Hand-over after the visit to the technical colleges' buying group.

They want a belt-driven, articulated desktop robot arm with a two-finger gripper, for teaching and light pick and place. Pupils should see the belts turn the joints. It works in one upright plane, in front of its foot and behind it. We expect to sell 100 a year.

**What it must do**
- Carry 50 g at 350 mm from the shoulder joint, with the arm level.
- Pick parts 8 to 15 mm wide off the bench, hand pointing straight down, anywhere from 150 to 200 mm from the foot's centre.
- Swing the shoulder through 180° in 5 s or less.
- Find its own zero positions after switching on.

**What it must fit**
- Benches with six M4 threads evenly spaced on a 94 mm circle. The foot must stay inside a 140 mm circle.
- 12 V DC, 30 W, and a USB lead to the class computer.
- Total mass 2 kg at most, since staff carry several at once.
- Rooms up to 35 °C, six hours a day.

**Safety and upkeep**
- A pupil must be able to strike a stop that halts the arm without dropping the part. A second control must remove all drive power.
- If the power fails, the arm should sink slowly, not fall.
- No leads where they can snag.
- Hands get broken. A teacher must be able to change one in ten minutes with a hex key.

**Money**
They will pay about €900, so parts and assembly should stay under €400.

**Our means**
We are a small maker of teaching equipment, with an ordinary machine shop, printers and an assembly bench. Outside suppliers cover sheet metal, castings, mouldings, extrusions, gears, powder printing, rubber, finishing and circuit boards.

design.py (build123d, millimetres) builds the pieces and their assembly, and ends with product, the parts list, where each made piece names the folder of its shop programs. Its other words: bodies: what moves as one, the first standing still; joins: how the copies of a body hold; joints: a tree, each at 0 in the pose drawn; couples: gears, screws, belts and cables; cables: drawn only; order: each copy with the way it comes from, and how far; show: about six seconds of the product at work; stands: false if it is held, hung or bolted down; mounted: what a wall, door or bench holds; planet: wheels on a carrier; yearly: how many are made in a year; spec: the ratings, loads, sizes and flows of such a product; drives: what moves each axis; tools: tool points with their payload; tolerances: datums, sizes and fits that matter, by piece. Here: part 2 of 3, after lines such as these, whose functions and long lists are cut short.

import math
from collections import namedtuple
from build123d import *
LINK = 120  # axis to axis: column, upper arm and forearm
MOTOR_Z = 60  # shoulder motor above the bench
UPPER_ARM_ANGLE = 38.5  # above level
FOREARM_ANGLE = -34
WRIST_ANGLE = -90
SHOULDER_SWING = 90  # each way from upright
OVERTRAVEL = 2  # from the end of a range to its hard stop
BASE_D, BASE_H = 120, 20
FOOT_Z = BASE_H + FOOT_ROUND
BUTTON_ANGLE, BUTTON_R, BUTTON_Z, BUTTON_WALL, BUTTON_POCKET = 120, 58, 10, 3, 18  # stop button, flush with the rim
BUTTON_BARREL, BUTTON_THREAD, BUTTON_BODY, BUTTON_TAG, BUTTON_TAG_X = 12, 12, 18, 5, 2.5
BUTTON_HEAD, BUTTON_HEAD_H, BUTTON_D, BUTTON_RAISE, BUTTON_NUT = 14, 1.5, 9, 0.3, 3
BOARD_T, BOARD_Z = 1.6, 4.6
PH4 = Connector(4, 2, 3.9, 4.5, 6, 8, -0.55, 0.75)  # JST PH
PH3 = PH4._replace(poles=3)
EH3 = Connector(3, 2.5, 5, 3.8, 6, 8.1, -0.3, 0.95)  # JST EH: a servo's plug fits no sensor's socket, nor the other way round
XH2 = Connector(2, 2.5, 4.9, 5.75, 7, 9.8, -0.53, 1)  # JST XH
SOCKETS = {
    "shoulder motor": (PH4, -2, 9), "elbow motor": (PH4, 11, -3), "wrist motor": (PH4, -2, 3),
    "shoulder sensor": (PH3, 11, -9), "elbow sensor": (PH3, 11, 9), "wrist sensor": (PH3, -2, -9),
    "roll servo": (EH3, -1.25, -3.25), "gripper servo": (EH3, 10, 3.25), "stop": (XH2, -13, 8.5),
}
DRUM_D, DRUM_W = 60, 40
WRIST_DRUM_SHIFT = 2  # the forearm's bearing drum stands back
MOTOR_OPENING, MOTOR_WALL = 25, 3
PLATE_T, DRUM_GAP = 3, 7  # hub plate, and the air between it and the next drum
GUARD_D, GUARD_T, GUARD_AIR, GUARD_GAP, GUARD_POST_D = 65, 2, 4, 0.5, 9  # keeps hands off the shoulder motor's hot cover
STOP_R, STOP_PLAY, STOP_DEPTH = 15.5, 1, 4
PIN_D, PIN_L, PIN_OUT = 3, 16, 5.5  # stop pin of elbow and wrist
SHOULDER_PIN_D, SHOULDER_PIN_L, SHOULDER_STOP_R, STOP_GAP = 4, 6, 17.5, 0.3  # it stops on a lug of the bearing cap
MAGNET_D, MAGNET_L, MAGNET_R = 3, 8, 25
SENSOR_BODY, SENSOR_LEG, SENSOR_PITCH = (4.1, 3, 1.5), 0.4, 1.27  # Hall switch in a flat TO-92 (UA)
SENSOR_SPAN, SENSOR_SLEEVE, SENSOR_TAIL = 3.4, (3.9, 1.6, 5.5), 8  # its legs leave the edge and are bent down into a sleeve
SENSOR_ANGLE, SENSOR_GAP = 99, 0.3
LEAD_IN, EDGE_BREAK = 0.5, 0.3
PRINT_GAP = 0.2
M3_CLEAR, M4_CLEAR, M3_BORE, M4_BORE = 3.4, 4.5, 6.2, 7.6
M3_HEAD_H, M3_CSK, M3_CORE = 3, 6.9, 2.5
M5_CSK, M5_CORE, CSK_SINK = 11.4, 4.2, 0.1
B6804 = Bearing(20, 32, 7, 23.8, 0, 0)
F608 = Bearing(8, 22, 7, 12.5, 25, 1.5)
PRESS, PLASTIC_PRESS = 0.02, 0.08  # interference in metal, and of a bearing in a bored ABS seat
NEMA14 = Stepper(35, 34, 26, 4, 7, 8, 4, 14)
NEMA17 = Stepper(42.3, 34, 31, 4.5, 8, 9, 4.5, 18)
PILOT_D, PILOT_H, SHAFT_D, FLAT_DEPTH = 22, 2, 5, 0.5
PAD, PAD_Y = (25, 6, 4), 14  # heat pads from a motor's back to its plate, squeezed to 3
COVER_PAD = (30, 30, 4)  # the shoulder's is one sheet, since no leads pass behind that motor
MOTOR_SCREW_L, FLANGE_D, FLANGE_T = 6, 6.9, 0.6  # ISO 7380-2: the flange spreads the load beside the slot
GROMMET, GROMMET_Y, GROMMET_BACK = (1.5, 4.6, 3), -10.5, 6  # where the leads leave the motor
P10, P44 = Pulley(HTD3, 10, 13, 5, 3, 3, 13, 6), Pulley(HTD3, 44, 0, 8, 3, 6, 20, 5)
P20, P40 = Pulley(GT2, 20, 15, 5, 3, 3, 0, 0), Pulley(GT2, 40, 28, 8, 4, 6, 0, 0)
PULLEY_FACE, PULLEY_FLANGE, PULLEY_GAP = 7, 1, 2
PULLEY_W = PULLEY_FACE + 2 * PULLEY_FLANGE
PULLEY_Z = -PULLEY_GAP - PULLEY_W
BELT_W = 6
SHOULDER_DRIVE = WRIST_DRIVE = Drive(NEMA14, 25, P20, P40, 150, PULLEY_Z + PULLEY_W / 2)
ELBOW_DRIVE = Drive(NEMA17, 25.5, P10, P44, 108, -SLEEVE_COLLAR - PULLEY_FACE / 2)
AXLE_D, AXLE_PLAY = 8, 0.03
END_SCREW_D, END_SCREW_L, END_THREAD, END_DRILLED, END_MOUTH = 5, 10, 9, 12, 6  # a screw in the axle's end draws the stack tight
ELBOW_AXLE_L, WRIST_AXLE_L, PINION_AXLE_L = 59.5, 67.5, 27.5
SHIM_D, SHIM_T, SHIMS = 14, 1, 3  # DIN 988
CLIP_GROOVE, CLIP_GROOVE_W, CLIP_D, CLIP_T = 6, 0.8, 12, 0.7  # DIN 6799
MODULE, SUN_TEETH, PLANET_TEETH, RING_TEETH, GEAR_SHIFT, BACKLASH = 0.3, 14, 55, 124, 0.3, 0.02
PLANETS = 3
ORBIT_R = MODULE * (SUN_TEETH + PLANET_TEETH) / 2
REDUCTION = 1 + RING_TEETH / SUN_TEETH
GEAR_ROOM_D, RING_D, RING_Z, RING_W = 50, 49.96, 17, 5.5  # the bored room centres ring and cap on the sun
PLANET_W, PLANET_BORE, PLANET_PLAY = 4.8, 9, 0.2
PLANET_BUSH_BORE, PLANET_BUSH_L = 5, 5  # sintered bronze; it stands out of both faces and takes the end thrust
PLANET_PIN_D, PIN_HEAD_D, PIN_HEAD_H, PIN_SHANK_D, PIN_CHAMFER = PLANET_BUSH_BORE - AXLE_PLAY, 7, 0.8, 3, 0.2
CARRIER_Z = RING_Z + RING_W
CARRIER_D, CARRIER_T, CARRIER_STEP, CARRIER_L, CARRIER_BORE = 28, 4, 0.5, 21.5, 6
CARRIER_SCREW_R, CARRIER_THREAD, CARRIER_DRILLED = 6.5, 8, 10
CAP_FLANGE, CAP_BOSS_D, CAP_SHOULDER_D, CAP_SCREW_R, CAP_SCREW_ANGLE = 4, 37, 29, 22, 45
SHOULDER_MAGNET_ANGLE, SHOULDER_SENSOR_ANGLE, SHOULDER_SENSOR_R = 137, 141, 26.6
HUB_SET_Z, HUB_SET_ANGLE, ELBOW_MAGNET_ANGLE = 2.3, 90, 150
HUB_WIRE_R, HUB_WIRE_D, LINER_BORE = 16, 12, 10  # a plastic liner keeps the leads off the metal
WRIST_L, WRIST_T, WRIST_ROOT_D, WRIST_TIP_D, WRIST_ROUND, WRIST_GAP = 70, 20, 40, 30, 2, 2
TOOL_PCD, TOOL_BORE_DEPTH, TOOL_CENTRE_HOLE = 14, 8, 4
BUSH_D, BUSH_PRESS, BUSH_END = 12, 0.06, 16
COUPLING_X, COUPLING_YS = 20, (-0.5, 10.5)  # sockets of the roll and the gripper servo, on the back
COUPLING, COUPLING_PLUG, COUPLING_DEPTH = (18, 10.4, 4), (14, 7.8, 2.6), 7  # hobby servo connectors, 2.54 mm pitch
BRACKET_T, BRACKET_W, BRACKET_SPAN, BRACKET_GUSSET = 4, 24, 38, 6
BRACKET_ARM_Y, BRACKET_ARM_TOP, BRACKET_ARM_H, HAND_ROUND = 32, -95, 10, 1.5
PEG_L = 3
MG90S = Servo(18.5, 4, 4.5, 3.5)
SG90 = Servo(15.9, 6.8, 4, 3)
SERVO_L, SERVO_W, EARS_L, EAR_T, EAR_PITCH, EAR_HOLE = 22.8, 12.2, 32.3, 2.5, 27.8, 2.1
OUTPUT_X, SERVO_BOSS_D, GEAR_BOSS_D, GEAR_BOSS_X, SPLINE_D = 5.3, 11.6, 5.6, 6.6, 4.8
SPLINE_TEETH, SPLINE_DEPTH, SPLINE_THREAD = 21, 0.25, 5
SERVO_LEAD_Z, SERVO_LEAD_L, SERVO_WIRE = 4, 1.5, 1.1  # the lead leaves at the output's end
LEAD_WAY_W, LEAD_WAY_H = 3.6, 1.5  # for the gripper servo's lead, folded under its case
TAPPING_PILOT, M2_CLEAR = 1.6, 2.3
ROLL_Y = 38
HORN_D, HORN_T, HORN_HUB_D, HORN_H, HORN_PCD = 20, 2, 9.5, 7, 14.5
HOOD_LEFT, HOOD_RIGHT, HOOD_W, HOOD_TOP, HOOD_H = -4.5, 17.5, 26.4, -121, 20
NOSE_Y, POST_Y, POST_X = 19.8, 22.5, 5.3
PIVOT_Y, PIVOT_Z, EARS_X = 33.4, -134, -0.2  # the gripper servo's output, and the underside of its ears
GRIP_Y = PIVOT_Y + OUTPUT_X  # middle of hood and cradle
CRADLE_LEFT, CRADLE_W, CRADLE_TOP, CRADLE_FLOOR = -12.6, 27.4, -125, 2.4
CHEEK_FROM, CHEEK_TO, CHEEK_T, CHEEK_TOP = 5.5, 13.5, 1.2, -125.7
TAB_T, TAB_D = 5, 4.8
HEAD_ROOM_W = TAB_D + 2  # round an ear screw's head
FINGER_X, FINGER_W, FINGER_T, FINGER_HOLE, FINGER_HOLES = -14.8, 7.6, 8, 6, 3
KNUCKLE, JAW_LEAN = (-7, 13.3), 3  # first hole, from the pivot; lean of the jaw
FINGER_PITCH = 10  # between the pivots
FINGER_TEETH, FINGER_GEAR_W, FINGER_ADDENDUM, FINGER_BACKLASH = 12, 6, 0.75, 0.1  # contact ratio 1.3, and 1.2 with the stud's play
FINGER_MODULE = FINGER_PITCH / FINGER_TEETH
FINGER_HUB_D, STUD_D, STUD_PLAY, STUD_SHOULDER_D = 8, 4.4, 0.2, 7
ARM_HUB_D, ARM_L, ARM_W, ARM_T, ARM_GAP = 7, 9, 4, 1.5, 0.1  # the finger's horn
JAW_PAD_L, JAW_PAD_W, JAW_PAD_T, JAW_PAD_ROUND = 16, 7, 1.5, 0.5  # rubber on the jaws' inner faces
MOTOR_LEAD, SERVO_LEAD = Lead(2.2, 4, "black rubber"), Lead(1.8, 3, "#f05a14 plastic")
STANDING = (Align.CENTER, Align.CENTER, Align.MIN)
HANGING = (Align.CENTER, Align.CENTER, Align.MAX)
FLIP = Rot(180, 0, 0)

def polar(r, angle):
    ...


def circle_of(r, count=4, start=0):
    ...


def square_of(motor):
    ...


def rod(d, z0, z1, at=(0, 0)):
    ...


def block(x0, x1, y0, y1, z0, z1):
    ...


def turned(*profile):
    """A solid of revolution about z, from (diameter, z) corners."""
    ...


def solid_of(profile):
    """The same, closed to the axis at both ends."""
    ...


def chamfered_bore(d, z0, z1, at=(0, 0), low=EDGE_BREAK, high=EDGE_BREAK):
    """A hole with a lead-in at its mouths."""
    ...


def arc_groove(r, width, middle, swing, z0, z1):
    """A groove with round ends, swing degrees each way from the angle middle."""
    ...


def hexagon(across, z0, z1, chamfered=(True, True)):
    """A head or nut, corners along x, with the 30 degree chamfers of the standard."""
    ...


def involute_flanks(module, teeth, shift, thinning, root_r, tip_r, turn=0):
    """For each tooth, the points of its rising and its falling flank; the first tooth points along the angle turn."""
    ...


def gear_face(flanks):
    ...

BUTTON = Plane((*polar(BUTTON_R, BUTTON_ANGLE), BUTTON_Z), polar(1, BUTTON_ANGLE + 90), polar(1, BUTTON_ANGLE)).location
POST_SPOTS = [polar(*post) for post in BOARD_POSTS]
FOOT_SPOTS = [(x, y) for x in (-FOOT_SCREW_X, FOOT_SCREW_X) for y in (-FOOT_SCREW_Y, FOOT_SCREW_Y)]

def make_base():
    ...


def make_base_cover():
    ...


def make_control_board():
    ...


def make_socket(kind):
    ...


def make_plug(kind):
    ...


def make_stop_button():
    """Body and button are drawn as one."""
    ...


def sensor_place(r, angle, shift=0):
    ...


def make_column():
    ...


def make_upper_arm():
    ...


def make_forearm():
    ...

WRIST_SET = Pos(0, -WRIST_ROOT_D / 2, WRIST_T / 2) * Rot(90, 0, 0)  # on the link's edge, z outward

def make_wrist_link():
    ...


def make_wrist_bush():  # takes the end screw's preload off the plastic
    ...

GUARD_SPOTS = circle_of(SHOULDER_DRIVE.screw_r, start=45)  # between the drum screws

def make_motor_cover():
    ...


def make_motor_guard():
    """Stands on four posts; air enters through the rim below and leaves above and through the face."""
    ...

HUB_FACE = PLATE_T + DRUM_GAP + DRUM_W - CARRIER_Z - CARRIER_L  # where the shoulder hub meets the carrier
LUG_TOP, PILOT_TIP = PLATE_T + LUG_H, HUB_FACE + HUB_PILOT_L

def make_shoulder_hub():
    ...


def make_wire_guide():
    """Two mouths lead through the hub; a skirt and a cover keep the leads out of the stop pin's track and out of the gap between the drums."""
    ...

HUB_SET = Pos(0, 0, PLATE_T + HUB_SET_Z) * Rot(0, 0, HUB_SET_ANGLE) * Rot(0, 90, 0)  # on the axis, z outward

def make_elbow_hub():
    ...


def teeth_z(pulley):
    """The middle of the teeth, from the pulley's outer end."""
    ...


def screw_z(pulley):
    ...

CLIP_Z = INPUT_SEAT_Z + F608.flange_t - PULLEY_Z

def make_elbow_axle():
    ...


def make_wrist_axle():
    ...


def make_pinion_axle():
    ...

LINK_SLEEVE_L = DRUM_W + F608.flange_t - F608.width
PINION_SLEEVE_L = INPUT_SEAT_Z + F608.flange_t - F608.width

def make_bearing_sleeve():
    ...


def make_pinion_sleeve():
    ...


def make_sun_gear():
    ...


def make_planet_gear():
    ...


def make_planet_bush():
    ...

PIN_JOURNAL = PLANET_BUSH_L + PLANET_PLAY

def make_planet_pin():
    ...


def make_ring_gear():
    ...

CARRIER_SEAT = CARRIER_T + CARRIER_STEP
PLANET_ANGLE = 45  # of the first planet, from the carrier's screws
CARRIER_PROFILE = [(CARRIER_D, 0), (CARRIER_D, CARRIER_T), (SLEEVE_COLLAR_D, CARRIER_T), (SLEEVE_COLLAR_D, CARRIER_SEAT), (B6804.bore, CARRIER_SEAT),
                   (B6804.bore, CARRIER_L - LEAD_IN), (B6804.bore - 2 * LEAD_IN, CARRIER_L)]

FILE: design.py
def make_carrier():
    with BuildPart() as carrier:
        add(solid_of(CARRIER_PROFILE))
        add(chamfered_bore(CARRIER_BORE, 0, CARRIER_L), mode=Mode.SUBTRACT)
        for spot in circle_of(ORBIT_R, PLANETS, PLANET_ANGLE):
            add(chamfered_bore(PIN_SHANK_D, 0, CARRIER_SEAT, spot, low=PIN_CHAMFER, high=0), mode=Mode.SUBTRACT)
        for spot in circle_of(CARRIER_SCREW_R):
            add(rod(3, CARRIER_L - CARRIER_THREAD, CARRIER_L, spot), mode=Mode.SUBTRACT)
            add(rod(M3_CORE, CARRIER_L - CARRIER_DRILLED, CARRIER_L, spot), mode=Mode.SUBTRACT)
    return carrier.part


CAP_SEAT_D = B6804.outside - PRESS / 2
CAP_FRONT, CAP_BACK = CARRIER_SEAT + B6804.width, CARRIER_L - B6804.width  # the faces of the shoulder between the two bearings
CAP_TOP = CARRIER_L + HUB_FACE - PLATE_T - STOP_GAP  # of the stop lug, just clear of the hub
CAP_MOUTH_D = CAP_SEAT_D + 2 * EDGE_BREAK
CAP_PROFILE = [(RING_D - 2 * EDGE_BREAK, 0), (RING_D, EDGE_BREAK), (RING_D, CAP_FLANGE), (CAP_BOSS_D, CAP_FLANGE), (CAP_BOSS_D, CAP_TOP - EDGE_BREAK),
               (CAP_BOSS_D - 2 * EDGE_BREAK, CAP_TOP)]
TRACK_W, TRACK_SWING = SHOULDER_PIN_D + STOP_PLAY, SHOULDER_SWING + OVERTRAVEL


def make_bearing_cap():
    with BuildPart() as cap:
        add(solid_of(CAP_PROFILE))
        Hole(CAP_SHOULDER_D / 2)
        add(chamfered_bore(CAP_SEAT_D, 0, CAP_FRONT, high=0), mode=Mode.SUBTRACT)
        add(solid_of([(CAP_SEAT_D, CAP_BACK), (CAP_SEAT_D, CARRIER_L - EDGE_BREAK), (CAP_MOUTH_D, CARRIER_L), (CAP_MOUTH_D, CAP_TOP)]), mode=Mode.SUBTRACT)
        add(arc_groove(SHOULDER_STOP_R, TRACK_W, 0, TRACK_SWING, CARRIER_L, CAP_TOP), mode=Mode.SUBTRACT)  # the stop pin's track leaves the lug
        with PolarLocations(CAP_SCREW_R, 4, CAP_SCREW_ANGLE):
            Hole(M3_CLEAR / 2)
    return cap.part


# Hand

WRIST_Y = -DRUM_W / 2 + DRUM_W + WRIST_DRUM_SHIFT + WRIST_GAP  # front face of the wrist link
BRACKET_Y = WRIST_Y + WRIST_T
EARS_Z = BRACKET_ARM_TOP - BRACKET_ARM_H
EAR_YS = (GRIP_Y - EAR_PITCH / 2, GRIP_Y + EAR_PITCH / 2)
POCKET_L, POCKET_W = SERVO_L + 2 * PRINT_GAP, SERVO_W + 2 * PRINT_GAP
HOOD_BOTTOM = HOOD_TOP - HOOD_H
POCKET_TOP = PIVOT_Z + POCKET_W / 2
LEAD_WAY_X, LEAD_WAY_TOP = EARS_X + SG90.down - SERVO_LEAD_Z - LEAD_WAY_W / 2, PIVOT_Z - SERVO_W / 2


def along_x(x, y, z):
    """A place whose z points to -x and whose x points to +y."""
    return Plane((x, y, z), (0, 1, 0), (-1, 0, 0)).location


def make_servo_bracket():
    back, half = BRACKET_Y + BRACKET_T, BRACKET_W / 2
    with BuildPart() as bracket:
        with BuildSketch(Plane.XZ.offset(-back)) as plate:
            with BuildLine():
                Polyline((half, -WRIST_L), (half, BRACKET_ARM_TOP), (BRACKET_SPAN / 2, BRACKET_ARM_TOP), (BRACKET_SPAN / 2, EARS_Z), (-BRACKET_SPAN / 2, EARS_Z),
                         (-BRACKET_SPAN / 2, BRACKET_ARM_TOP), (-half, BRACKET_ARM_TOP), (-half, -WRIST_L))
                ThreePointArc((-half, -WRIST_L), (0, half - WRIST_L), (half, -WRIST_L))
            make_face()
            fillet([v for v in plate.vertices() if abs(v.X) == half and v.Y == BRACKET_ARM_TOP], BRACKET_GUSSET - 1)
        extrude(amount=BRACKET_T)
        add(block(-BRACKET_SPAN / 2, BRACKET_SPAN / 2, BRACKET_ARM_Y, back, EARS_Z, BRACKET_ARM_TOP))
        corners = bracket.edges().filter_by(Axis.Y).filter_by_position(Axis.Z, BRACKET_ARM_TOP, BRACKET_ARM_TOP).sort_by(Axis.X)
        fillet([corners[0], corners[-1]], HAND_ROUND)
        add(block(-POCKET_L / 2, POCKET_L / 2, BRACKET_ARM_Y, ROLL_Y + POCKET_W / 2, EARS_Z, EARS_Z + MG90S.down + LEAD_IN), mode=Mode.SUBTRACT)
        for x in (-EAR_PITCH / 2, EAR_PITCH / 2):
            add(rod(TAPPING_PILOT, EARS_Z, BRACKET_ARM_TOP, (x, ROLL_Y)), mode=Mode.SUBTRACT)
        # centring peg and inserts
        with Locations(Plane((0, BRACKET_Y, -WRIST_L), (1, 0, 0), (0, -1, 0))):
            peg = TOOL_CENTRE_HOLE - 2 * PRINT_GAP
            add(turned((0, 0), (peg, 0), (peg, PEG_L - LEAD_IN), (peg - 2 * LEAD_IN, PEG_L), (0, PEG_L)))
            with PolarLocations(TOOL_PCD / 2, 4):
                Hole(4 / 2, BRACKET_T)
    return bracket.part


def make_gripper_hood():
    front, back = GRIP_Y - HOOD_W / 2, GRIP_Y + HOOD_W / 2
    post_bottom = PIVOT_Z - TAB_D / 2
    with BuildPart() as hood:
        add(block(HOOD_LEFT, HOOD_RIGHT, front, back, HOOD_BOTTOM, HOOD_TOP))
        fillet(hood.edges().filter_by(Axis.Y).group_by(Axis.Z)[-1].sort_by(Axis.X)[-1], HAND_ROUND)
        with BuildSketch(Plane.XY.offset(post_bottom)) as lugs:  # posts for the ear screws; the front one has a nose over the ear
            Polygon((HOOD_LEFT, NOSE_Y), (EARS_X, NOSE_Y), (EARS_X + 2, POST_Y), (POST_X, POST_Y), (POST_X, 2 * GRIP_Y - POST_Y), (HOOD_LEFT, 2 * GRIP_Y - POST_Y), align=None)
            fillet(lugs.vertices().group_by(Axis.X)[-1], 1)
        extrude(amount=HOOD_TOP - post_bottom)
        add(block(HOOD_LEFT, EARS_X, POST_Y - PRINT_GAP, 2 * GRIP_Y, HOOD_BOTTOM, POCKET_TOP), mode=Mode.SUBTRACT)
        add(block(HOOD_LEFT, EARS_X, NOSE_Y, POST_Y, HOOD_BOTTOM, PIVOT_Z), mode=Mode.SUBTRACT)
        add(block(HOOD_LEFT, POST_X, NOSE_Y, GRIP_Y, HOOD_BOTTOM, post_bottom), mode=Mode.SUBTRACT)
        # servo pocket, the lead's slot behind the cheek, its notch at the back and screw holes
        add(block(HOOD_LEFT, EARS_X + SG90.down + PRINT_GAP, GRIP_Y - POCKET_L / 2, GRIP_Y + POCKET_L / 2, HOOD_BOTTOM, POCKET_TOP), mode=Mode.SUBTRACT)
        add(block(LEAD_WAY_X, LEAD_WAY_X + LEAD_WAY_W, front, GRIP_Y, HOOD_BOTTOM, post_bottom + TAB_D), mode=Mode.SUBTRACT)
        add(block(LEAD_WAY_X, LEAD_WAY_X + LEAD_WAY_W, GRIP_Y, back, HOOD_BOTTOM, LEAD_WAY_TOP), mode=Mode.SUBTRACT)
        with Locations(*[along_x(POST_X, y, PIVOT_Z) for y in EAR_YS]):
            Cylinder(TAPPING_PILOT / 2, POST_X - EARS_X, align=STANDING, mode=Mode.SUBTRACT)
        with Locations((OUTPUT_X, ROLL_Y, HOOD_TOP)):
            Hole(TAB_D / 2, HOOD_TOP - POCKET_TOP)
            with PolarLocations(HORN_PCD / 2, 4):
                Hole(TAPPING_PILOT / 2, HOOD_TOP - POCKET_TOP)
    return hood.part


STUD_END = FINGER_X - FINGER_W - PRINT_GAP


def make_gripper_cradle():
    front, back, ear_top = GRIP_Y - CRADLE_W / 2, GRIP_Y + CRADLE_W / 2, EARS_X - EAR_T
    case_top, floor = EARS_X - SG90.up - PRINT_GAP, HOOD_BOTTOM - CRADLE_FLOOR
    cheek = GRIP_Y - HOOD_W / 2 - PRINT_GAP
    with BuildPart() as cradle:
        add(block(CRADLE_LEFT, ear_top, front, back, floor, CRADLE_TOP))
        add(block(HOOD_LEFT - PRINT_GAP, ear_top, front, back, POCKET_TOP - PRINT_GAP, CRADLE_TOP), mode=Mode.SUBTRACT)
        with BuildSketch(Plane.XY.offset(floor)):
            Polygon((ear_top, front), (CHEEK_FROM - 3, front), (CHEEK_FROM - 2, cheek - CHEEK_T), ((CHEEK_FROM + CHEEK_TO) / 2, cheek - CHEEK_T),
                    (CHEEK_TO, cheek + CHEEK_T), (CHEEK_TO, back), (ear_top, back), align=None)
        extrude(amount=CRADLE_FLOOR)
        add(block(CHEEK_FROM, CHEEK_TO, cheek - CHEEK_T, cheek, HOOD_BOTTOM, CHEEK_TOP))
        add(block(ear_top, CHEEK_TO, GRIP_Y - POCKET_L / 2 + PRINT_GAP, GRIP_Y + POCKET_L / 2 - PRINT_GAP, HOOD_BOTTOM, PIVOT_Z - POCKET_W / 2))
        for y, way in zip(EAR_YS, (-1, 1)):  # tabs and head room for the ear screws
            with BuildSketch(Plane(along_x(ear_top, y - way * 0.5, PIVOT_Z))):
                RectangleRounded(TAB_D + 0.6, TAB_D, 1)
            extrude(amount=TAB_T)
            with Locations(along_x(ear_top - TAB_T, y, PIVOT_Z)):
                Box(HEAD_ROOM_W, TAB_D, TAB_T, align=STANDING, mode=Mode.SUBTRACT)
                Cylinder(M2_CLEAR / 2, TAB_T, align=HANGING, mode=Mode.SUBTRACT)
            # a window opens the head room into the case's pocket and leaves no skin between them
            sides = sorted((y - way * HEAD_ROOM_W / 2, GRIP_Y + way * POCKET_L / 2))
            add(block(ear_top - TAB_T, case_top, *sides, PIVOT_Z - TAB_D / 2, PIVOT_Z + TAB_D / 2), mode=Mode.SUBTRACT)
        # rebate for the servo's lead, pockets for its case and bosses, and the idler's stud
        add(block(LEAD_WAY_X, CHEEK_TO, cheek, back, LEAD_WAY_TOP - LEAD_WAY_H, LEAD_WAY_TOP), mode=Mode.SUBTRACT)
        add(block(case_top, ear_top, GRIP_Y - POCKET_L / 2, GRIP_Y + POCKET_L / 2, PIVOT_Z - POCKET_W / 2, CRADLE_TOP), mode=Mode.SUBTRACT)
        add(block(case_top - 1.6, case_top, PIVOT_Y - SPLINE_D / 2 - PRINT_GAP, PIVOT_Y + SPLINE_D / 2 + PRINT_GAP, PIVOT_Z, CRADLE_TOP), mode=Mode.SUBTRACT)
        with BuildSketch(Plane(along_x(case_top, PIVOT_Y, PIVOT_Z))):
            Circle(SERVO_BOSS_D / 2 + PRINT_GAP)
            with Locations((GEAR_BOSS_X, 0)):
                Circle(GEAR_BOSS_D / 2 + PRINT_GAP)
        extrude(amount=SG90.boss, mode=Mode.SUBTRACT)
        with Locations(along_x(case_top, PIVOT_Y, PIVOT_Z)):
            Cylinder(ARM_HUB_D / 2 + 2 * PRINT_GAP, -CRADLE_LEFT, align=STANDING, mode=Mode.SUBTRACT)
        with Locations(along_x(CRADLE_LEFT, PIVOT_Y + FINGER_PITCH, PIVOT_Z)):
            shoulder, end = CRADLE_LEFT - FINGER_X - PRINT_GAP, CRADLE_LEFT - STUD_END
            add(turned((0, 0), (STUD_SHOULDER_D, 0), (STUD_SHOULDER_D, shoulder), (STUD_D, shoulder), (STUD_D, end - EDGE_BREAK), (STUD_D - 2 * EDGE_BREAK, end), (0, end)))
            add(rod(TAPPING_PILOT, shoulder, end), mode=Mode.SUBTRACT)
    return cradle.part


NECK_ANGLE = math.degrees(math.atan2(KNUCKLE[1], KNUCKLE[0]))
JAW_SPOTS = [(KNUCKLE[0] + polar(k * FINGER_T, 90 + JAW_LEAN)[0], KNUCKLE[1] + polar(k * FINGER_T, 90 + JAW_LEAN)[1]) for k in range(FINGER_HOLES)]


def finger(tooth_angle):
    """x toward the other finger, y down, z outward from the cradle."""
    r, hub = FINGER_T / 2, FINGER_HUB_D / 2
    across = Vector(polar(r, JAW_LEAN))
    knuckle, tip = Vector(JAW_SPOTS[0]), Vector(JAW_SPOTS[-1]) + Vector(polar(r, 90 + JAW_LEAN))
    neck = NECK_ANGLE + 90
    with BuildPart() as part:
        with BuildSketch():
            with BuildLine():
                Polyline(polar(hub, neck), knuckle - across, tip - across, tip + across, knuckle + across, polar(hub, neck - 180))
                ThreePointArc(polar(hub, neck - 180), polar(hub, neck + 90), polar(hub, neck))
            make_face()
            with Locations(*JAW_SPOTS):
                Circle(FINGER_HOLE / 2, mode=Mode.SUBTRACT)
        extrude(amount=FINGER_W)
        pitch_r = FINGER_PITCH / 2
        extrude(gear_face(involute_flanks(FINGER_MODULE, FINGER_TEETH, 0, FINGER_BACKLASH, hub - 0.1, pitch_r + FINGER_ADDENDUM, tooth_angle)), amount=FINGER_GEAR_W)
    return part.part


SPLINE_TIP = EARS_X - SG90.up - SG90.boss - SG90.spline
FINGER_SCREW_Z = 3.2  # seat of the screw into the servo's output


def horn_arm_face(grow=0):
    with BuildSketch() as face:
        Circle(ARM_HUB_D / 2 + grow)
        SlotCenterPoint((ARM_L / 2, 0), (0, 0), ARM_W + 2 * grow)
    return face.sketch


def make_drive_finger():
    with BuildPart() as part:
        add(finger(0))
        # fork round the horn's arm
        with BuildSketch(Plane.XY.rotated((0, 0, NECK_ANGLE))):
            with Locations((ARM_L - 1, 0)):
                Rectangle(ARM_L - 1, FINGER_T - 1)
            add(horn_arm_face(ARM_GAP), mode=Mode.SUBTRACT)
        extrude(amount=-ARM_T)
        with Locations((0, 0, FINGER_W)):
            CounterBoreHole(M2_CLEAR / 2, STUD_D / 2, FINGER_W - FINGER_SCREW_Z)
    return part.part


def make_idler_finger():
    with BuildPart() as part:
        add(mirror(finger(180 / FINGER_TEETH), about=Plane.YZ, mode=Mode.PRIVATE))
        Hole((STUD_D + STUD_PLAY) / 2)
    return part.part


def make_jaw_pad():
    with BuildPart() as pad:
        with BuildSketch():
            RectangleRounded(JAW_PAD_L, JAW_PAD_W, JAW_PAD_ROUND)
        extrude(amount=JAW_PAD_T)
    return pad.part


def jaw_face(side):
    """The middle of the pad's place on a jaw, z toward the other jaw; side is 1 for the drive finger and -1 for the idler."""
    (x, y), (u, v) = JAW_SPOTS[-1], polar(1, JAW_LEAN)
    r, up = FINGER_T / 2, (JAW_PAD_L - FINGER_T) / 2  # the pad ends with the finger
    return Plane((side * (x + u * r + v * up), y + v * r - u * up, FINGER_W / 2), (-side * v, u, 0), (side * u, v, 0)).location


# Bought units

def motor_block(motor, length, stretch=0):
    with BuildPart() as part:
        Box(motor.side + 2 * stretch, motor.side + 2 * min(stretch, EDGE_BREAK), length, align=STANDING)
        chamfer(part.edges().filter_by(Axis.Z), motor.corner)
    return part.part


def make_stepper_caps(motor):
    """The flange's face lies on z = 0, the shaft points to -z."""
    with BuildPart() as caps:
        add(motor_block(motor, motor.front))
        with Locations((0, 0, motor.length - motor.rear)):
            add(motor_block(motor, motor.rear))
        Cylinder(PILOT_D / 2, PILOT_H, align=HANGING)
        with Locations(Pos(0, 0, -PILOT_H) * FLIP):
            CounterBoreHole(SHAFT_D / 2 + 0.05, 4.5, 0.6, PILOT_H + motor.front - 1)
        for spot in square_of(motor):
            add(rod(3, 0, motor.thread_depth, spot), mode=Mode.SUBTRACT)
        with Locations((motor.side / 2, GROMMET_Y, motor.length - GROMMET_BACK)):
            Box(*GROMMET, align=(Align.MIN, Align.CENTER, Align.CENTER))
    return caps.part


def make_stepper_stator(motor):
    with BuildPart() as stator:
        with Locations((0, 0, motor.front)):
            add(motor_block(motor, motor.length - motor.front - motor.rear))
    return stator.part


def make_stepper_shaft(motor):
    with BuildPart() as shaft:
        add(rod(SHAFT_D, -motor.shaft, motor.front - 1.2))
        chamfer(shaft.edges().group_by(Axis.Z)[0], EDGE_BREAK)
        add(block(-SHAFT_D, SHAFT_D, -SHAFT_D, FLAT_DEPTH - SHAFT_D / 2, -motor.shaft, -PILOT_H - 1), mode=Mode.SUBTRACT)
    return shaft.part


def pitch_radius(pulley):
    return pulley.teeth * pulley.profile.pitch / (2 * math.pi)


def screw_angles(pulley):
    """The first set screw stands on the -y side, on the flat; a hub has a second."""
    return (0, 90) if pulley.hub_l else (0,)


def make_pulley(pulley):
    """The outer end lies on z = 0; without a hub, the set screw goes through the teeth."""
    r, low = pitch_radius(pulley) - pulley.profile.land, teeth_z(pulley) - PULLEY_FACE / 2
    depth, top, bottom, corner = pulley.profile.groove
    with BuildSketch() as groove:
        Polygon((0.3, top / 2), (-depth, bottom / 2), (-depth, -bottom / 2), (0.3, -top / 2), align=None)
        fillet(groove.vertices().sort_by(Axis.X)[:2], corner)
    with BuildPart() as part:
        with BuildSketch(Plane.XY.offset(low)):
            Circle(r)
            with PolarLocations(r, pulley.teeth):
                add(groove.sketch, mode=Mode.SUBTRACT)
        extrude(amount=PULLEY_FACE)
        if pulley.flange:
            with Locations((0, 0, pulley.hub_l), (0, 0, low + PULLEY_FACE)):
                Cylinder(pulley.flange / 2, PULLEY_FLANGE, align=STANDING)
        if pulley.hub_l:
            Cylinder(pulley.hub_d / 2, pulley.hub_l, align=STANDING)
        add(chamfered_bore(pulley.bore, 0, 2 * teeth_z(pulley) - pulley.hub_l), mode=Mode.SUBTRACT)
        with Locations(*[Pos(0, 0, screw_z(pulley)) * Rot(0, 0, angle) * Rot(90, 0, 0) for angle in screw_angles(pulley)]):
            Cylinder(pulley.screw_d / 2, 2 * r, align=STANDING, mode=Mode.SUBTRACT)
    return part.part


class BeltPath:
    """The pitch line round two pulleys, clockwise from the top of the small one, with a tooth in the large pulley's groove at its angle."""

    def __init__(self, drive, large_angle):
        self.profile, self.span, self.r1, self.r2 = drive.large.profile, LINK, pitch_radius(drive.small), pitch_radius(drive.large)
        self.lean = math.asin((self.r1 - self.r2) / self.span)
        self.run, self.wrap = self.span * math.cos(self.lean), self.r2 * (math.pi - 2 * self.lean)
        self.length = 2 * self.run + self.wrap + self.r1 * (math.pi + 2 * self.lean)
        step = self.length / drive.belt_teeth
        first = self.run + self.wrap / 2 - self.r2 * math.radians(large_angle % (360 / drive.large.teeth))
        self.teeth = [first + k * step for k in range(drive.belt_teeth)]
        back = (self.length + 2 * self.run + self.wrap) / 2
        self.small_angle = math.degrees((back - min(self.teeth, key=lambda s: abs(s - back))) / self.r1)

    def point(self, s, out):
        s, a = s % self.length, self.lean
        if s < self.run:
            return (self.r1 + out) * math.sin(a) + s * math.cos(a), (self.r1 + out) * math.cos(a) - s * math.sin(a)
        if (s := s - self.run) < self.wrap:
            x, y = polar(self.r2 + out, math.degrees(math.pi / 2 - a - s / self.r2))
            return self.span + x, y
        if (s := s - self.wrap) < self.run:
            return self.span + (self.r2 + out) * math.sin(a) - s * math.cos(a), -(self.r2 + out) * math.cos(a) - s * math.sin(a)
        return polar(self.r1 + out, math.degrees(a - math.pi / 2 - (s - self.run) / self.r1))


def make_belt(path):
    back, land, half = path.profile.back, path.profile.land, path.profile.tooth
    tooth = [(-along, depth) for along, depth in half[::-1]] + half
    (x1, y1), (x2, y2) = path.point(0, back), path.point(path.run, back)
    with BuildPart() as belt:
        with BuildSketch():
            with BuildLine():
                Line((x1, y1), (x2, y2))
                ThreePointArc((x2, y2), (path.span + path.r2 + back, 0), (x2, -y2))
                Line((x2, -y2), (x1, -y1))
                ThreePointArc((x1, -y1), (-path.r1 - back, 0), (x1, y1))
            make_face()
            Polygon(*[path.point(s + along, -land - depth) for s in path.teeth for along, depth in tooth][::-1], align=None, mode=Mode.SUBTRACT)
        extrude(amount=BELT_W / 2, both=True)
    return belt.part


def make_inner_ring(bearing):
    with BuildPart() as ring:
        Cylinder(bearing.inner_od / 2, bearing.width, align=STANDING)
        add(chamfered_bore(bearing.bore, 0, bearing.width), mode=Mode.SUBTRACT)
    return ring.part


def make_outer_ring(bearing):
    """With its shields; a flange lies at the top."""
    bore, top, c = bearing.inner_od + 0.2, bearing.width, EDGE_BREAK
    flange = [(bearing.outside, top - bearing.flange_t), (bearing.flange_d, top - bearing.flange_t), (bearing.flange_d, top)]
    plain = [(bearing.outside, top - c), (bearing.outside - 2 * c, top)]
    return turned((bore, 0), (bearing.outside - 2 * c, 0), (bearing.outside, c), *(flange if bearing.flange_t else plain), (bore, top))


def make_servo_case(servo):
    """The underside of the ears lies on z = 0, the output points to +z."""
    with BuildPart() as case:
        with BuildSketch(Plane.XY.offset(-servo.down)):
            with Locations((-OUTPUT_X, 0)):
                RectangleRounded(SERVO_L, SERVO_W, 0.6)
        extrude(amount=servo.down + servo.up)
        with BuildSketch():
            with Locations((-OUTPUT_X, 0)):
                RectangleRounded(EARS_L, SERVO_W, 1)
                with GridLocations(EAR_PITCH, 0, 2, 1):
                    Circle(EAR_HOLE / 2, mode=Mode.SUBTRACT)
        extrude(amount=EAR_T)
        with BuildSketch(Plane.XY.offset(servo.up)):
            Circle(SERVO_BOSS_D / 2)
            with Locations((-GEAR_BOSS_X, 0)):
                Circle(GEAR_BOSS_D / 2)
        extrude(amount=servo.boss)
        with Locations((0, 0, servo.up + servo.boss)):
            Hole(SPLINE_D / 2 + 0.05, servo.boss)
    return case.part


WIRE_PITCH = SERVO_WIRE - 0.1
FOLD_Y, FOLD_END = -(SERVO_W + LEAD_WAY_H) / 2, -OUTPUT_X - CRADLE_W / 2


def servo_lead_end(servo):
    return SERVO_L / 2 + SERVO_LEAD_L - OUTPUT_X, 0, SERVO_LEAD_Z - servo.down


def make_servo_lead(servo):
    x, _, z = servo_lead_end(servo)
    with BuildPart() as lead:
        with Locations(*[(x - SERVO_LEAD_L / 2, k * WIRE_PITCH, z) for k in (-1, 0, 1)]):
            Cylinder(SERVO_WIRE / 2, SERVO_LEAD_L, rotation=(0, 90, 0))
    return lead.part


def make_folded_lead(servo):
    """The three wires turn down the case's end and run back under it, as one flat ribbon."""
    x, _, z = servo_lead_end(servo)
    ribbon = 2 * WIRE_PITCH + SERVO_WIRE
    with BuildPart() as lead:
        add(make_servo_lead(servo))
        with BuildLine(Plane.XY.offset(z)) as path:
            FilletPolyline((x - SERVO_WIRE / 3, ribbon / 2 + LEAD_IN), (x - SERVO_WIRE / 3, FOLD_Y), (FOLD_END, FOLD_Y), radius=SERVO_WIRE)
        with BuildSketch(Plane(path.line @ 0, (0, 0, 1), path.line % 0)):
            SlotOverall(ribbon, SERVO_WIRE)
        sweep(path=path.line)
    return lead.part


def make_servo_socket():
    """Lies on z = 0; its lead enters at x = 0."""
    with BuildPart() as socket:
        Box(*COUPLING, align=(Align.MIN, Align.CENTER, Align.MIN))
        add(servo_plug_body(), mode=Mode.SUBTRACT)
    return socket.part


def servo_plug_body(grip=0):
    length, width, height = COUPLING_PLUG
    with BuildPart() as plug:
        with Locations((COUPLING[0] - COUPLING_DEPTH, 0, COUPLING[2] / 2)):
            Box(length, width + grip, height + grip, align=(Align.MIN, Align.CENTER, Align.CENTER))
        chamfer(plug.edges().filter_by(Axis.X).group_by(Axis.Z)[-1], height / 4)  # key
    return plug.part


def make_servo_plug():
    return servo_plug_body(2 * PRESS)


def spline(z0, z1):
    with BuildPart() as part:
        with BuildSketch(Plane.XY.offset(z0)):
            Polygon(*[polar(SPLINE_D / 2 - k % 2 * SPLINE_DEPTH, 180 * k / SPLINE_TEETH) for k in range(2 * SPLINE_TEETH)], align=None)
        extrude(amount=z1 - z0)
    return part.part


def make_servo_output(servo):
    top = servo.up + servo.boss + servo.spline
    with BuildPart() as output:
        add(rod(SPLINE_D, servo.up + 0.1, top - servo.spline))
        add(spline(top - servo.spline, top))
        add(rod(2, top - SPLINE_THREAD, top), mode=Mode.SUBTRACT)
    return output.part


HORN_SOCKET = MG90S.up + MG90S.boss + MG90S.spline - (EARS_Z - HOOD_TOP - HORN_H)
HORN_SCREW_Z = HORN_H - HORN_T


def make_horn():
    """The hub's end lies on z = 0, the disc at the top."""
    with BuildPart() as horn:
        add(turned((M2_CLEAR, 0), (HORN_HUB_D, 0), (HORN_HUB_D, HORN_SCREW_Z), (HORN_D, HORN_SCREW_Z), (HORN_D, HORN_H), (TAB_D, HORN_H), (TAB_D, HORN_SCREW_Z),
                   (M2_CLEAR, HORN_SCREW_Z)))
        add(spline(0, HORN_SOCKET), mode=Mode.SUBTRACT)
        with PolarLocations(HORN_PCD / 2, 4):
            Hole(M2_CLEAR / 2)
        with Locations((0, 0, HORN_SCREW_Z - 1.5)):
            with PolarLocations(HORN_HUB_D / 2, 4):
                Cylinder(0.8, 3, rotation=(0, 90, 0), mode=Mode.SUBTRACT)
    return horn.part


def make_finger_horn():
    """The short single-arm horn; its top lies on z = 0."""
    tip = FINGER_X - SPLINE_TIP
    with BuildPart() as horn:
        extrude(horn_arm_face(), amount=-ARM_T)
        add(rod(ARM_HUB_D, tip - SG90.spline + EDGE_BREAK, 0))
        add(spline(tip - SG90.spline, tip), mode=Mode.SUBTRACT)
        Hole(M2_CLEAR / 2)
    return horn.part


def make_wire_liner():
    with BuildPart() as liner:
        Cylinder(HUB_WIRE_D / 2 + PRESS, LUG_TOP, align=STANDING)
        Hole(LINER_BORE / 2)
    return liner.part


def make_heat_pad(size):
    with BuildPart() as pad:
        Box(*size, align=STANDING)
    return pad.part

def make_sensor():
    """Its branded face lies on z = 0; the sleeve holds the three soldered joints."""
    half, level = SENSOR_SPAN / 2, -SENSOR_BODY[2] / 2
    with BuildPart() as sensor:
        with Locations((0, -half)):
            Box(*SENSOR_BODY, align=HANGING)
        with Locations((0, half, -SENSOR_TAIL)):
            Box(*SENSOR_SLEEVE, align=STANDING)
        for x in (-SENSOR_PITCH, 0, SENSOR_PITCH):
            with BuildLine(Plane.YZ.offset(x)) as leg:
                FilletPolyline((-half, level), (half, level), (half, -SENSOR_TAIL / 2), radius=2 * SENSOR_LEG)
            with BuildSketch(Plane((x, -half, level), (1, 0, 0), (0, 1, 0))):
                Rectangle(SENSOR_LEG, SENSOR_LEG)
            sweep(path=leg.line)
    return sensor.part


# Standard parts: a screw bears on z = 0 and points to -z

def screw(d, length, head, top, key, tip=None):
    """head: (diameter, z) corners from the shank outward and up."""
    tip = tip or (0.76 * d, 0.12 * d)
    with BuildPart() as part:
        add(turned((0, -length), (tip[0], -length), (d, tip[1] - length), *head, (0, top)))
        with BuildSketch(Plane.XY.offset(top)):
            if key:
                RegularPolygon(key / 2, 6, major_radius=False)
            else:
                Rectangle(d, d / 4)
                Rectangle(d / 4, d)
        extrude(amount=-0.35 * d, mode=Mode.SUBTRACT)
    return part.part


def make_cap_screw(d, length):
    head, key = {3: (5.5, 2.5), 4: (7, 3)}[d]
    return screw(d, length, [(d, 0), (head, 0), (head, 0.9 * d), (0.9 * head, d)], d, key)


def make_button_screw(length):
    return screw(3, length, [(3, 0), (5.7, 0), (5.7, 0.25), (5.2, 0.7), (4.2, 1.25), (2.8, 1.65)], 1.65, 2)


def make_flanged_screw(length):
    return screw(3, length, [(3, 0), (FLANGE_D, 0), (FLANGE_D, FLANGE_T), (5.2, FLANGE_T), (4.2, 1.25), (2.8, 1.65)], 1.65, 2)


def make_countersunk_screw(d, length):
    return screw(d, length, [(d, -0.62 * d), (2.24 * d, 0)], 0, {3: 2, 5: 3}[d])


def make_pan_screw(length):
    return screw(2, length, [(2, 0), (4, 0), (4, 0.7), (2.4, 1.6)], 1.6, 0)


def make_tapping_screw(length):
    return screw(2, length, [(2, 0), (3.8, 0), (3.8, 0.9), (2.6, 1.66)], 1.66, 0, (0.4, 1.6))


def make_set_screw(d, length):
    return screw(d, length, [(d, 0)], 0, d / 2)


def make_nut(d, across, height):
    with BuildPart() as nut:
        add(hexagon(across, 0, height))
        Hole(d / 2)
    return nut.part


def make_washer(bore, outside, thickness):
    return turned((bore, 0), (outside, 0), (outside, thickness), (bore, thickness))


def make_insert(d, length):
    return turned((d, -length), (d + 1, -length), (d + 1, 0), (d, 0))


def make_dowel(d, length, c):
    return turned((0, 0), (d - 2 * c, 0), (d, c), (d, length - c), (d - 2 * c, length), (0, length))


def make_clip():
    with BuildPart() as clip:
        with BuildSketch():
            Circle(CLIP_D / 2)
            Circle(CLIP_GROOVE / 2, mode=Mode.SUBTRACT)
            Rectangle(CLIP_D, 0.88 * CLIP_GROOVE, align=(Align.MIN, Align.CENTER), mode=Mode.SUBTRACT)
        extrude(amount=CLIP_T)
    return clip.part


# Places

def link_frame(x, y, z, angle, inward=1):
    along = polar(1, angle)
    return Plane((x, y, z), (along[0], 0, along[1]), (0, inward, 0)).location


SHOULDER_Z = MOTOR_Z + LINK
ELBOW_X, ELBOW_Z = polar(LINK, UPPER_ARM_ANGLE)[0], SHOULDER_Z + polar(LINK, UPPER_ARM_ANGLE)[1]
WRIST_X, WRIST_Z = ELBOW_X + polar(LINK, FOREARM_ANGLE)[0], ELBOW_Z + polar(LINK, FOREARM_ANGLE)[1]
COLUMN = link_frame(0, -DRUM_W / 2, MOTOR_Z, 90)
UPPER_ARM = link_frame(0, 1.5 * DRUM_W + DRUM_GAP + PLATE_T, SHOULDER_Z, UPPER_ARM_ANGLE, -1)
FOREARM = link_frame(ELBOW_X, -DRUM_W / 2, ELBOW_Z, FOREARM_ANGLE)
WRIST = link_frame(WRIST_X, WRIST_Y, WRIST_Z, WRIST_ANGLE)
HAND = Pos(WRIST_X, 0, WRIST_Z)
BOARD = Pos(0, 0, BOARD_Z)
PLATE = Pos(0, 0, DRUM_W)  # on a motor drum

WRIST_TURN = FOREARM_ANGLE - WRIST_ANGLE  # of each axle, in the link that carries it
ELBOW_TURN = FOREARM_ANGLE - UPPER_ARM_ANGLE - HUB_SET_ANGLE + 90
PINION_TURN = WRIST_TURN % (360 / P40.teeth)
FRONT_BELT, ELBOW_BELT = BeltPath(WRIST_DRIVE, WRIST_TURN), BeltPath(ELBOW_DRIVE, ELBOW_TURN)
Stage = namedtuple("Stage", "link drive motor rotor small axle drum belt")


def stage(link, drive, belt, axle_turn, shift=0, motor_turn=0):
    """Where the parts of one belt drive lie."""
    motor = link * Pos(0, 0, MOTOR_WALL)
    rotor = motor * Rot(0, 0, belt.small_angle)
    small, large = [drive.belt_z - teeth_z(pulley) for pulley in (drive.small, drive.large)]
    return Stage(link, drive, motor * Rot(0, 0, motor_turn), rotor, rotor * Pos(0, 0, small - MOTOR_WALL), link * Pos(LINK, 0, large) * Rot(0, 0, axle_turn),
                 link * Pos(LINK, 0, shift), link * Pos(0, 0, drive.belt_z))


J1 = stage(COLUMN, SHOULDER_DRIVE, FRONT_BELT, PINION_TURN, motor_turn=180)
J2 = stage(UPPER_ARM, ELBOW_DRIVE, ELBOW_BELT, ELBOW_TURN)
J3 = stage(FOREARM, WRIST_DRIVE, FRONT_BELT, WRIST_TURN, WRIST_DRUM_SHIFT)
STAGES = (J1, J2, J3)

CARRIER_TURN = 90 - UPPER_ARM_ANGLE
ORBIT_TURN = CARRIER_TURN + PLANET_ANGLE
CARRIER = J1.drum * Pos(0, 0, CARRIER_Z) * Rot(0, 0, CARRIER_TURN)
SUN = J1.drum * Pos(0, 0, PULLEY_Z + PINION_AXLE_L) * Rot(0, 0, ORBIT_TURN * REDUCTION)
PLANET_PINS = [CARRIER * Pos(*spot) for spot in circle_of(ORBIT_R, PLANETS, PLANET_ANGLE)]
PLANET_SPINS = [(ORBIT_TURN + 360 * k / PLANETS) * (1 - RING_TEETH / PLANET_TEETH) - CARRIER_TURN for k in range(PLANETS)]
PLANET_PLACES = [pin * Pos(0, 0, -(PIN_JOURNAL + PLANET_W) / 2) * Rot(0, 0, spin) for pin, spin in zip(PLANET_PINS, PLANET_SPINS)]
CAP_SCREWS = [J1.drum * Pos(*spot) for spot in circle_of(CAP_SCREW_R, start=CAP_SCREW_ANGLE)]
OUTPUT_BEARINGS = [J1.drum * Pos(0, 0, CARRIER_Z + z) for z in (CARRIER_SEAT, CARRIER_L - B6804.width)]
FLANGED_BEARINGS = [j.drum * Pos(0, 0, z) for j, z in zip(STAGES, (PINION_SLEEVE_L, LINK_SLEEVE_L, LINK_SLEEVE_L))]
SENSORS = [COLUMN * sensor_place(SHOULDER_SENSOR_R, SHOULDER_SENSOR_ANGLE), UPPER_ARM * sensor_place(MAGNET_R, SENSOR_ANGLE), FOREARM * sensor_place(MAGNET_R, SENSOR_ANGLE, WRIST_DRUM_SHIFT)]
TOOL_HOLES = [WRIST * Pos(WRIST_L, 0, 0) * Pos(*spot) for spot in circle_of(TOOL_PCD / 2)]
ROLL_SERVO = HAND * Pos(OUTPUT_X, ROLL_Y, EARS_Z) * FLIP
HORN = HAND * Pos(OUTPUT_X, ROLL_Y, HOOD_TOP + HORN_H) * FLIP
GRIP_SERVO = HAND * along_x(EARS_X, PIVOT_Y, PIVOT_Z) * Rot(0, 0, 180)
DRIVE_FINGER = HAND * along_x(FINGER_X, PIVOT_Y, PIVOT_Z)
IDLER_FINGER = DRIVE_FINGER * Pos(FINGER_PITCH, 0, 0)
COUPLINGS = [WRIST * Pos(COUPLING_X, y, WRIST_T) for y in COUPLING_YS]
SOCKET_PLACES = {name: BOARD * Pos(x, y, BOARD_T) for name, (_, x, y) in SOCKETS.items()}


def sockets_of(kind):
    return [SOCKET_PLACES[name] for name, socket in SOCKETS.items() if socket[0] == kind]


def pulley_screws(place, pulley):
    tops = [pulley.bore / 2 + pulley.screw_l - FLAT_DEPTH * (angle == 0) for angle in screw_angles(pulley)]
    return [place * Rot(0, 0, angle) * Pos(0, -top, screw_z(pulley)) * Rot(90, 0, 0) for angle, top in zip(screw_angles(pulley), tops)]


if __name__ == "__main__":
    m3_insert, m4_insert, short_insert = make_insert(3, 5), make_insert(4, 6), make_insert(3, 4)
    wide_inner, wide_outer, flanged_inner, flanged_outer = make_inner_ring(B6804), make_outer_ring(B6804), make_inner_ring(F608), make_outer_ring(F608)
    small_pulley, large_pulley, belt = make_pulley(P20), make_pulley(P40), make_belt(FRONT_BELT)
    small_screw, large_screw, elbow_screw = [make_set_screw(pulley.screw_d, pulley.screw_l) for pulley in (P20, P40, P44)]
    caps, stator, shaft, pad = make_stepper_caps(NEMA14), make_stepper_stator(NEMA14), make_stepper_shaft(NEMA14), make_heat_pad(PAD)
    motor_screw, drum_screw, short_screw, foot_screw = make_flanged_screw(MOTOR_SCREW_L), make_cap_screw(3, 40), make_button_screw(8), make_cap_screw(4, 10)
    long_screw, hub_screw, short_tapping, long_tapping = make_cap_screw(3, 16), make_countersunk_screw(3, 12), make_tapping_screw(8), make_tapping_screw(12)
    stop_pin, magnet, sensor = make_dowel(PIN_D, PIN_L, EDGE_BREAK), make_dowel(MAGNET_D, MAGNET_L, 0.15), make_sensor()
    end_screw, shim, bearing_sleeve = make_countersunk_screw(END_SCREW_D, END_SCREW_L), make_washer(AXLE_D + 0.06, SHIM_D, SHIM_T), make_bearing_sleeve()
    planet, planet_bush, planet_pin, cap_screw = make_planet_gear(), make_planet_bush(), make_planet_pin(), make_button_screw(16)
    servo_socket, servo_plug, jaw_pad, ear_screw = make_servo_socket(), make_servo_plug(), make_jaw_pad(), make_tapping_screw(14)
    sockets, plugs = [{kind: make(kind) for kind in (PH4, PH3, EH3, XH2)} for make in (make_socket, make_plug)]
    assembly = Compound(children=[
        Location() * make_base(),  # Base-1
        Location() * make_base_cover(),  # Base cover-1
        BOARD * make_control_board(),  # Control board-1
        *[place * sockets[PH4] for place in sockets_of(PH4)],  # Motor socket
        *[place * plugs[PH4] for place in sockets_of(PH4)],  # Motor plug
        *[place * sockets[PH3] for place in sockets_of(PH3)],  # Signal socket
        *[place * plugs[PH3] for place in sockets_of(PH3)],  # Signal plug
        *[place * sockets[EH3] for place in sockets_of(EH3)],  # PWM socket
        *[place * plugs[EH3] for place in sockets_of(EH3)],  # PWM plug
        SOCKET_PLACES["stop"] * sockets[XH2],  # Stop socket-1
        SOCKET_PLACES["stop"] * plugs[XH2],  # Stop plug-1
        BUTTON * make_stop_button(),  # Stop button-1
        BUTTON * Pos(0, 0, -BUTTON_WALL - BUTTON_NUT) * make_nut(BUTTON_BARREL, BUTTON_HEAD, BUTTON_NUT),  # Button nut-1
        *[Pos(*spot, BOARD_Z + BOARD_T) * FLIP * m3_insert for spot in POST_SPOTS],  # Insert M3
        *[Pos(*spot, M3_HEAD_H) * FLIP * short_screw for spot in POST_SPOTS],  # Screw M3x8
        COLUMN * make_column(),  # Column-1
        *[Pos(*spot, FOOT_Z) * FLIP * m4_insert for spot in FOOT_SPOTS],  # Insert M4
        *[Pos(*spot, BASE_H) * FLIP * foot_screw for spot in FOOT_SPOTS],  # Foot screw
        COLUMN * PLATE * make_motor_cover(),  # Motor cover-1
        COLUMN * PLATE * make_motor_guard(),  # Motor guard-1
        *[COLUMN * PLATE * Pos(*spot, PLATE_T + GUARD_AIR) * short_screw for spot in GUARD_SPOTS],  # Screw M3x8
        UPPER_ARM * make_upper_arm(),  # Upper arm-1
        UPPER_ARM * PLATE * make_shoulder_hub(),  # Shoulder hub-1
        UPPER_ARM * PLATE * make_wire_guide(),  # Wire guide-1
        FOREARM * make_forearm(),  # Forearm-1
        FOREARM * PLATE * make_elbow_hub(),  # Elbow hub-1
        FOREARM * PLATE * Pos(-HUB_WIRE_R, 0) * make_wire_liner(),  # Wire liner-1
        *[j.link * Pos(*spot, M3_HEAD_H) * FLIP * drum_screw for j in STAGES for spot in circle_of(j.drive.screw_r)],  # Drum screw
        *[j.motor * caps for j in (J1, J3)],  # Small motor
        *[j.motor * stator for j in (J1, J3)],  # Small motor stator
        *[j.rotor * shaft for j in (J1, J3)],  # Small motor shaft
        J2.motor * make_stepper_caps(NEMA17),  # Elbow motor-1
        J2.motor * make_stepper_stator(NEMA17),  # Elbow motor stator-1
        J2.rotor * make_stepper_shaft(NEMA17),  # Elbow motor shaft-1
        J1.motor * Pos(0, 0, J1.drive.motor.length) * make_heat_pad(COVER_PAD),  # Cover pad-1
        *[j.motor * Pos(0, y, j.drive.motor.length) * pad for j in (J2, J3) for y in (-PAD_Y, PAD_Y)],  # Heat pad
        *[j.motor * Pos(*spot, -MOTOR_WALL) * FLIP * motor_screw for j in STAGES for spot in square_of(j.drive.motor)],  # Motor screw
        *[j.small * small_pulley for j in (J1, J3)],  # Pulley 20T
        *[place * small_screw for j in STAGES for place in pulley_screws(j.small, j.drive.small)],  # Pulley screw M3x3
        *[j.axle * large_pulley for j in (J1, J3)],  # Pulley 40T
        *[place * large_screw for j in (J1, J3) for place in pulley_screws(j.axle, P40)],  # Pulley screw M4x6
        *[j.belt * belt for j in (J1, J3)],  # Front belt
        J2.small * make_pulley(P10),  # Pulley 10T-1
        J2.axle * make_pulley(P44),  # Pulley 44T-1
        *[place * elbow_screw for place in pulley_screws(J2.axle, P44)],  # Pulley screw M3x6
        J2.belt * make_belt(ELBOW_BELT),  # Elbow belt-1
        *[place * wide_outer for place in [j.drum for j in STAGES] + OUTPUT_BEARINGS],  # Wide bearing outer
        *[place * wide_inner for place in [j.drum for j in STAGES] + OUTPUT_BEARINGS],  # Wide bearing inner
        *[place * flanged_outer for place in FLANGED_BEARINGS],  # Flanged bearing outer
        *[place * flanged_inner for place in FLANGED_BEARINGS],  # Flanged bearing inner
        J1.axle * make_pinion_axle(),  # Pinion axle-1
        J1.drum * make_pinion_sleeve(),  # Pinion sleeve-1
        J1.drum * Pos(0, 0, PULLEY_Z + CLIP_Z) * make_clip(),  # Axle clip-1
        SUN * make_sun_gear(),  # Sun gear-1
        *[place * planet for place in PLANET_PLACES],  # Planet gear
        *[place * Pos(0, 0, (PLANET_W - PLANET_BUSH_L) / 2) * planet_bush for place in PLANET_PLACES],  # Planet bush
        *[place * planet_pin for place in PLANET_PINS],  # Planet pin
        J1.drum * Pos(0, 0, RING_Z) * make_ring_gear(),  # Ring gear-1
        CARRIER * make_carrier(),  # Carrier-1
        J1.drum * Pos(0, 0, CARRIER_Z) * make_bearing_cap(),  # Bearing cap-1
        *[place * Pos(0, 0, RING_Z) * m3_insert for place in CAP_SCREWS],  # Insert M3
        *[place * Pos(0, 0, CARRIER_Z + CAP_FLANGE) * cap_screw for place in CAP_SCREWS],  # Cap screw
        *[UPPER_ARM * PLATE * Pos(*spot, CSK_SINK) * FLIP * hub_screw for spot in circle_of(CARRIER_SCREW_R)],  # Hub screw
        UPPER_ARM * PLATE * Pos(SHOULDER_STOP_R, 0, HUB_FACE - STOP_GAP - SHOULDER_PIN_L) * make_dowel(SHOULDER_PIN_D, SHOULDER_PIN_L, 0.4),  # Shoulder stop pin-1
        *[j.drum * Pos(STOP_R, 0, DRUM_W + PIN_OUT - PIN_L) * stop_pin for j in (J2, J3)],  # Stop pin
        UPPER_ARM * PLATE * Pos(*polar(MAGNET_R, SHOULDER_MAGNET_ANGLE)) * magnet,  # Home magnet-1
        FOREARM * PLATE * Pos(*polar(MAGNET_R, ELBOW_MAGNET_ANGLE)) * magnet,  # Home magnet-2
        WRIST * Pos(MAGNET_R, 0) * magnet,  # Home magnet-3
        *[place * sensor for place in SENSORS],  # Home sensor
        J2.axle * make_elbow_axle(),  # Elbow axle-1
        J3.axle * make_wrist_axle(),  # Wrist axle-1
        *[j.drum * bearing_sleeve for j in (J2, J3)],  # Bearing sleeve
        *[J3.axle * Pos(0, 0, PULLEY_W + k * SHIM_T) * shim for k in range(SHIMS)],  # Shim
        FOREARM * PLATE * Pos(0, 0, CSK_SINK) * FLIP * end_screw,  # Axle screw-1
        WRIST * Pos(0, 0, BUSH_END - CSK_SINK) * end_screw,  # Axle screw-2
        FOREARM * PLATE * HUB_SET * Pos(0, 0, AXLE_D / 2 - FLAT_DEPTH + 8) * make_set_screw(3, 8),  # Hub set screw-1
        WRIST * make_wrist_link(),  # Wrist link-1
        WRIST * make_wrist_bush(),  # Wrist bush-1
        WRIST * WRIST_SET * Pos(0, 0, -LEAD_IN) * m4_insert,  # Insert M4-5
        WRIST * WRIST_SET * Pos(0, 0, AXLE_D / 2 - FLAT_DEPTH + 16 - WRIST_ROOT_D / 2) * make_set_screw(4, 16),  # Wrist set screw-1
        *[place * servo_socket for place in COUPLINGS],  # Servo socket
        *[place * servo_plug for place in COUPLINGS],  # Servo plug
        HAND * make_servo_bracket(),  # Servo bracket-1
        *[place * Pos(0, 0, WRIST_T + BRACKET_T) * short_insert for place in TOOL_HOLES],  # Bracket insert
        *[place * Pos(0, 0, TOOL_BORE_DEPTH) * FLIP * long_screw for place in TOOL_HOLES],  # Screw M3x16
        ROLL_SERVO * make_servo_case(MG90S),  # Roll servo-1
        ROLL_SERVO * make_servo_lead(MG90S),  # Roll servo lead-1
        ROLL_SERVO * make_servo_output(MG90S),  # Roll servo output-1
        *[ROLL_SERVO * Pos(x - OUTPUT_X, 0, EAR_T) * ear_screw for x in (-EAR_PITCH / 2, EAR_PITCH / 2)],  # Tapping screw 2x14
        HORN * make_horn(),  # Horn-1
        HORN * Pos(0, 0, HORN_SCREW_Z) * make_pan_screw(6),  # Horn screw-1
        *[HORN * Pos(*spot, HORN_SCREW_Z) * FLIP * short_tapping for spot in circle_of(HORN_PCD / 2)],  # Tapping screw 2x8
        HAND * make_gripper_hood(),  # Gripper hood-1
        HAND * make_gripper_cradle(),  # Gripper cradle-1
        GRIP_SERVO * make_servo_case(SG90),  # Gripper servo-1
        GRIP_SERVO * make_folded_lead(SG90),  # Gripper servo lead-1
        GRIP_SERVO * Rot(0, 0, NECK_ANGLE - 180) * make_servo_output(SG90),  # Gripper servo output-1
        *[GRIP_SERVO * Pos(x - OUTPUT_X, 0, EAR_T + TAB_T) * long_tapping for x in (-EAR_PITCH / 2, EAR_PITCH / 2)],  # Tapping screw 2x12
        DRIVE_FINGER * Rot(0, 0, NECK_ANGLE) * make_finger_horn(),  # Finger horn-1
        DRIVE_FINGER * make_drive_finger(),  # Drive finger-1
        DRIVE_FINGER * Pos(0, 0, FINGER_SCREW_Z) * make_pan_screw(8),  # Finger screw-1
        IDLER_FINGER * make_idler_finger(),  # Idler finger-1
        IDLER_FINGER * Pos(0, 0, FINGER_X - STUD_END) * make_washer(2.7, 6, 0.5),  # Idler washer-1
        IDLER_FINGER * Pos(0, 0, FINGER_X - STUD_END + 0.5) * short_tapping,  # Tapping screw 2x8-5
        DRIVE_FINGER * jaw_face(1) * jaw_pad,  # Jaw pad-1
        IDLER_FINGER * jaw_face(-1) * jaw_pad,  # Jaw pad-2
    ])

# The product

def at(place, x=0, y=0, z=0):
    return list((place * Pos(x, y, z)).position)


def toward(place, x=0, y=0, z=1):
    return list(Vector(at(place, x, y, z)) - place.position)


def named(name, first, last):
    return [f"{name}-{k}" for k in range(first, last + 1)]


def made(folder, material, finish):
    return {"folder": folder, "material": material, "finish": finish}


def bought(name, material, finish, grams, **more):
    return {"bought": name, "material": material, "finish": finish, "grams": grams, **more}


def tapped(d, pitch, start, end):
    return {"male": False, "d": d, "pitch": pitch, "from": list(start), "to": list(end)}


def stepper_pieces(name, motor, label, grams):
    holes = [tapped(3, 0.5, (*spot, 0), (*spot, motor.thread_depth)) for spot in square_of(motor)]
    return {name: bought(label, "die-cast aluminium", "aluminium", grams[0], threads=holes),
            f"{name} stator": bought(label, "laminated steel", "black paint", grams[1]),
            f"{name} shaft": bought(label, "stainless steel 303", "ground steel", grams[2])}


def servo_pieces(name, servo, label, colour, gears, finish, grams):
    top = servo.up + servo.boss + servo.spline
    return {name: bought(label, "pa6, glass-filled", colour, grams[0]),
            f"{name} lead": bought(label, "copper wire in pvc", SERVO_LEAD.finish, 0.01),
            f"{name} output": bought(label, gears, finish, grams[1], threads=[tapped(2, 0.4, (0, 0, top), (0, 0, top - SPLINE_THREAD))])}


def pulley_piece(pulley, grams):
    rim, z = pulley.hub_d / 2 or pitch_radius(pulley), screw_z(pulley)
    holes = [tapped(pulley.screw_d, {3: 0.5, 4: 0.7}[pulley.screw_d], (*polar(rim, angle - 90), z), (*polar(pulley.bore / 2, angle - 90), z)) for angle in screw_angles(pulley)]
    form = ", hubless" * (not pulley.hub_l) + ", short hub, no flanges" * (not pulley.flange)
    return bought(f"timing pulley {pulley.profile.name}, {pulley.teeth} teeth, 6 mm belt, bore {pulley.bore}{form}", "aluminium", "aluminium", grams, threads=holes)
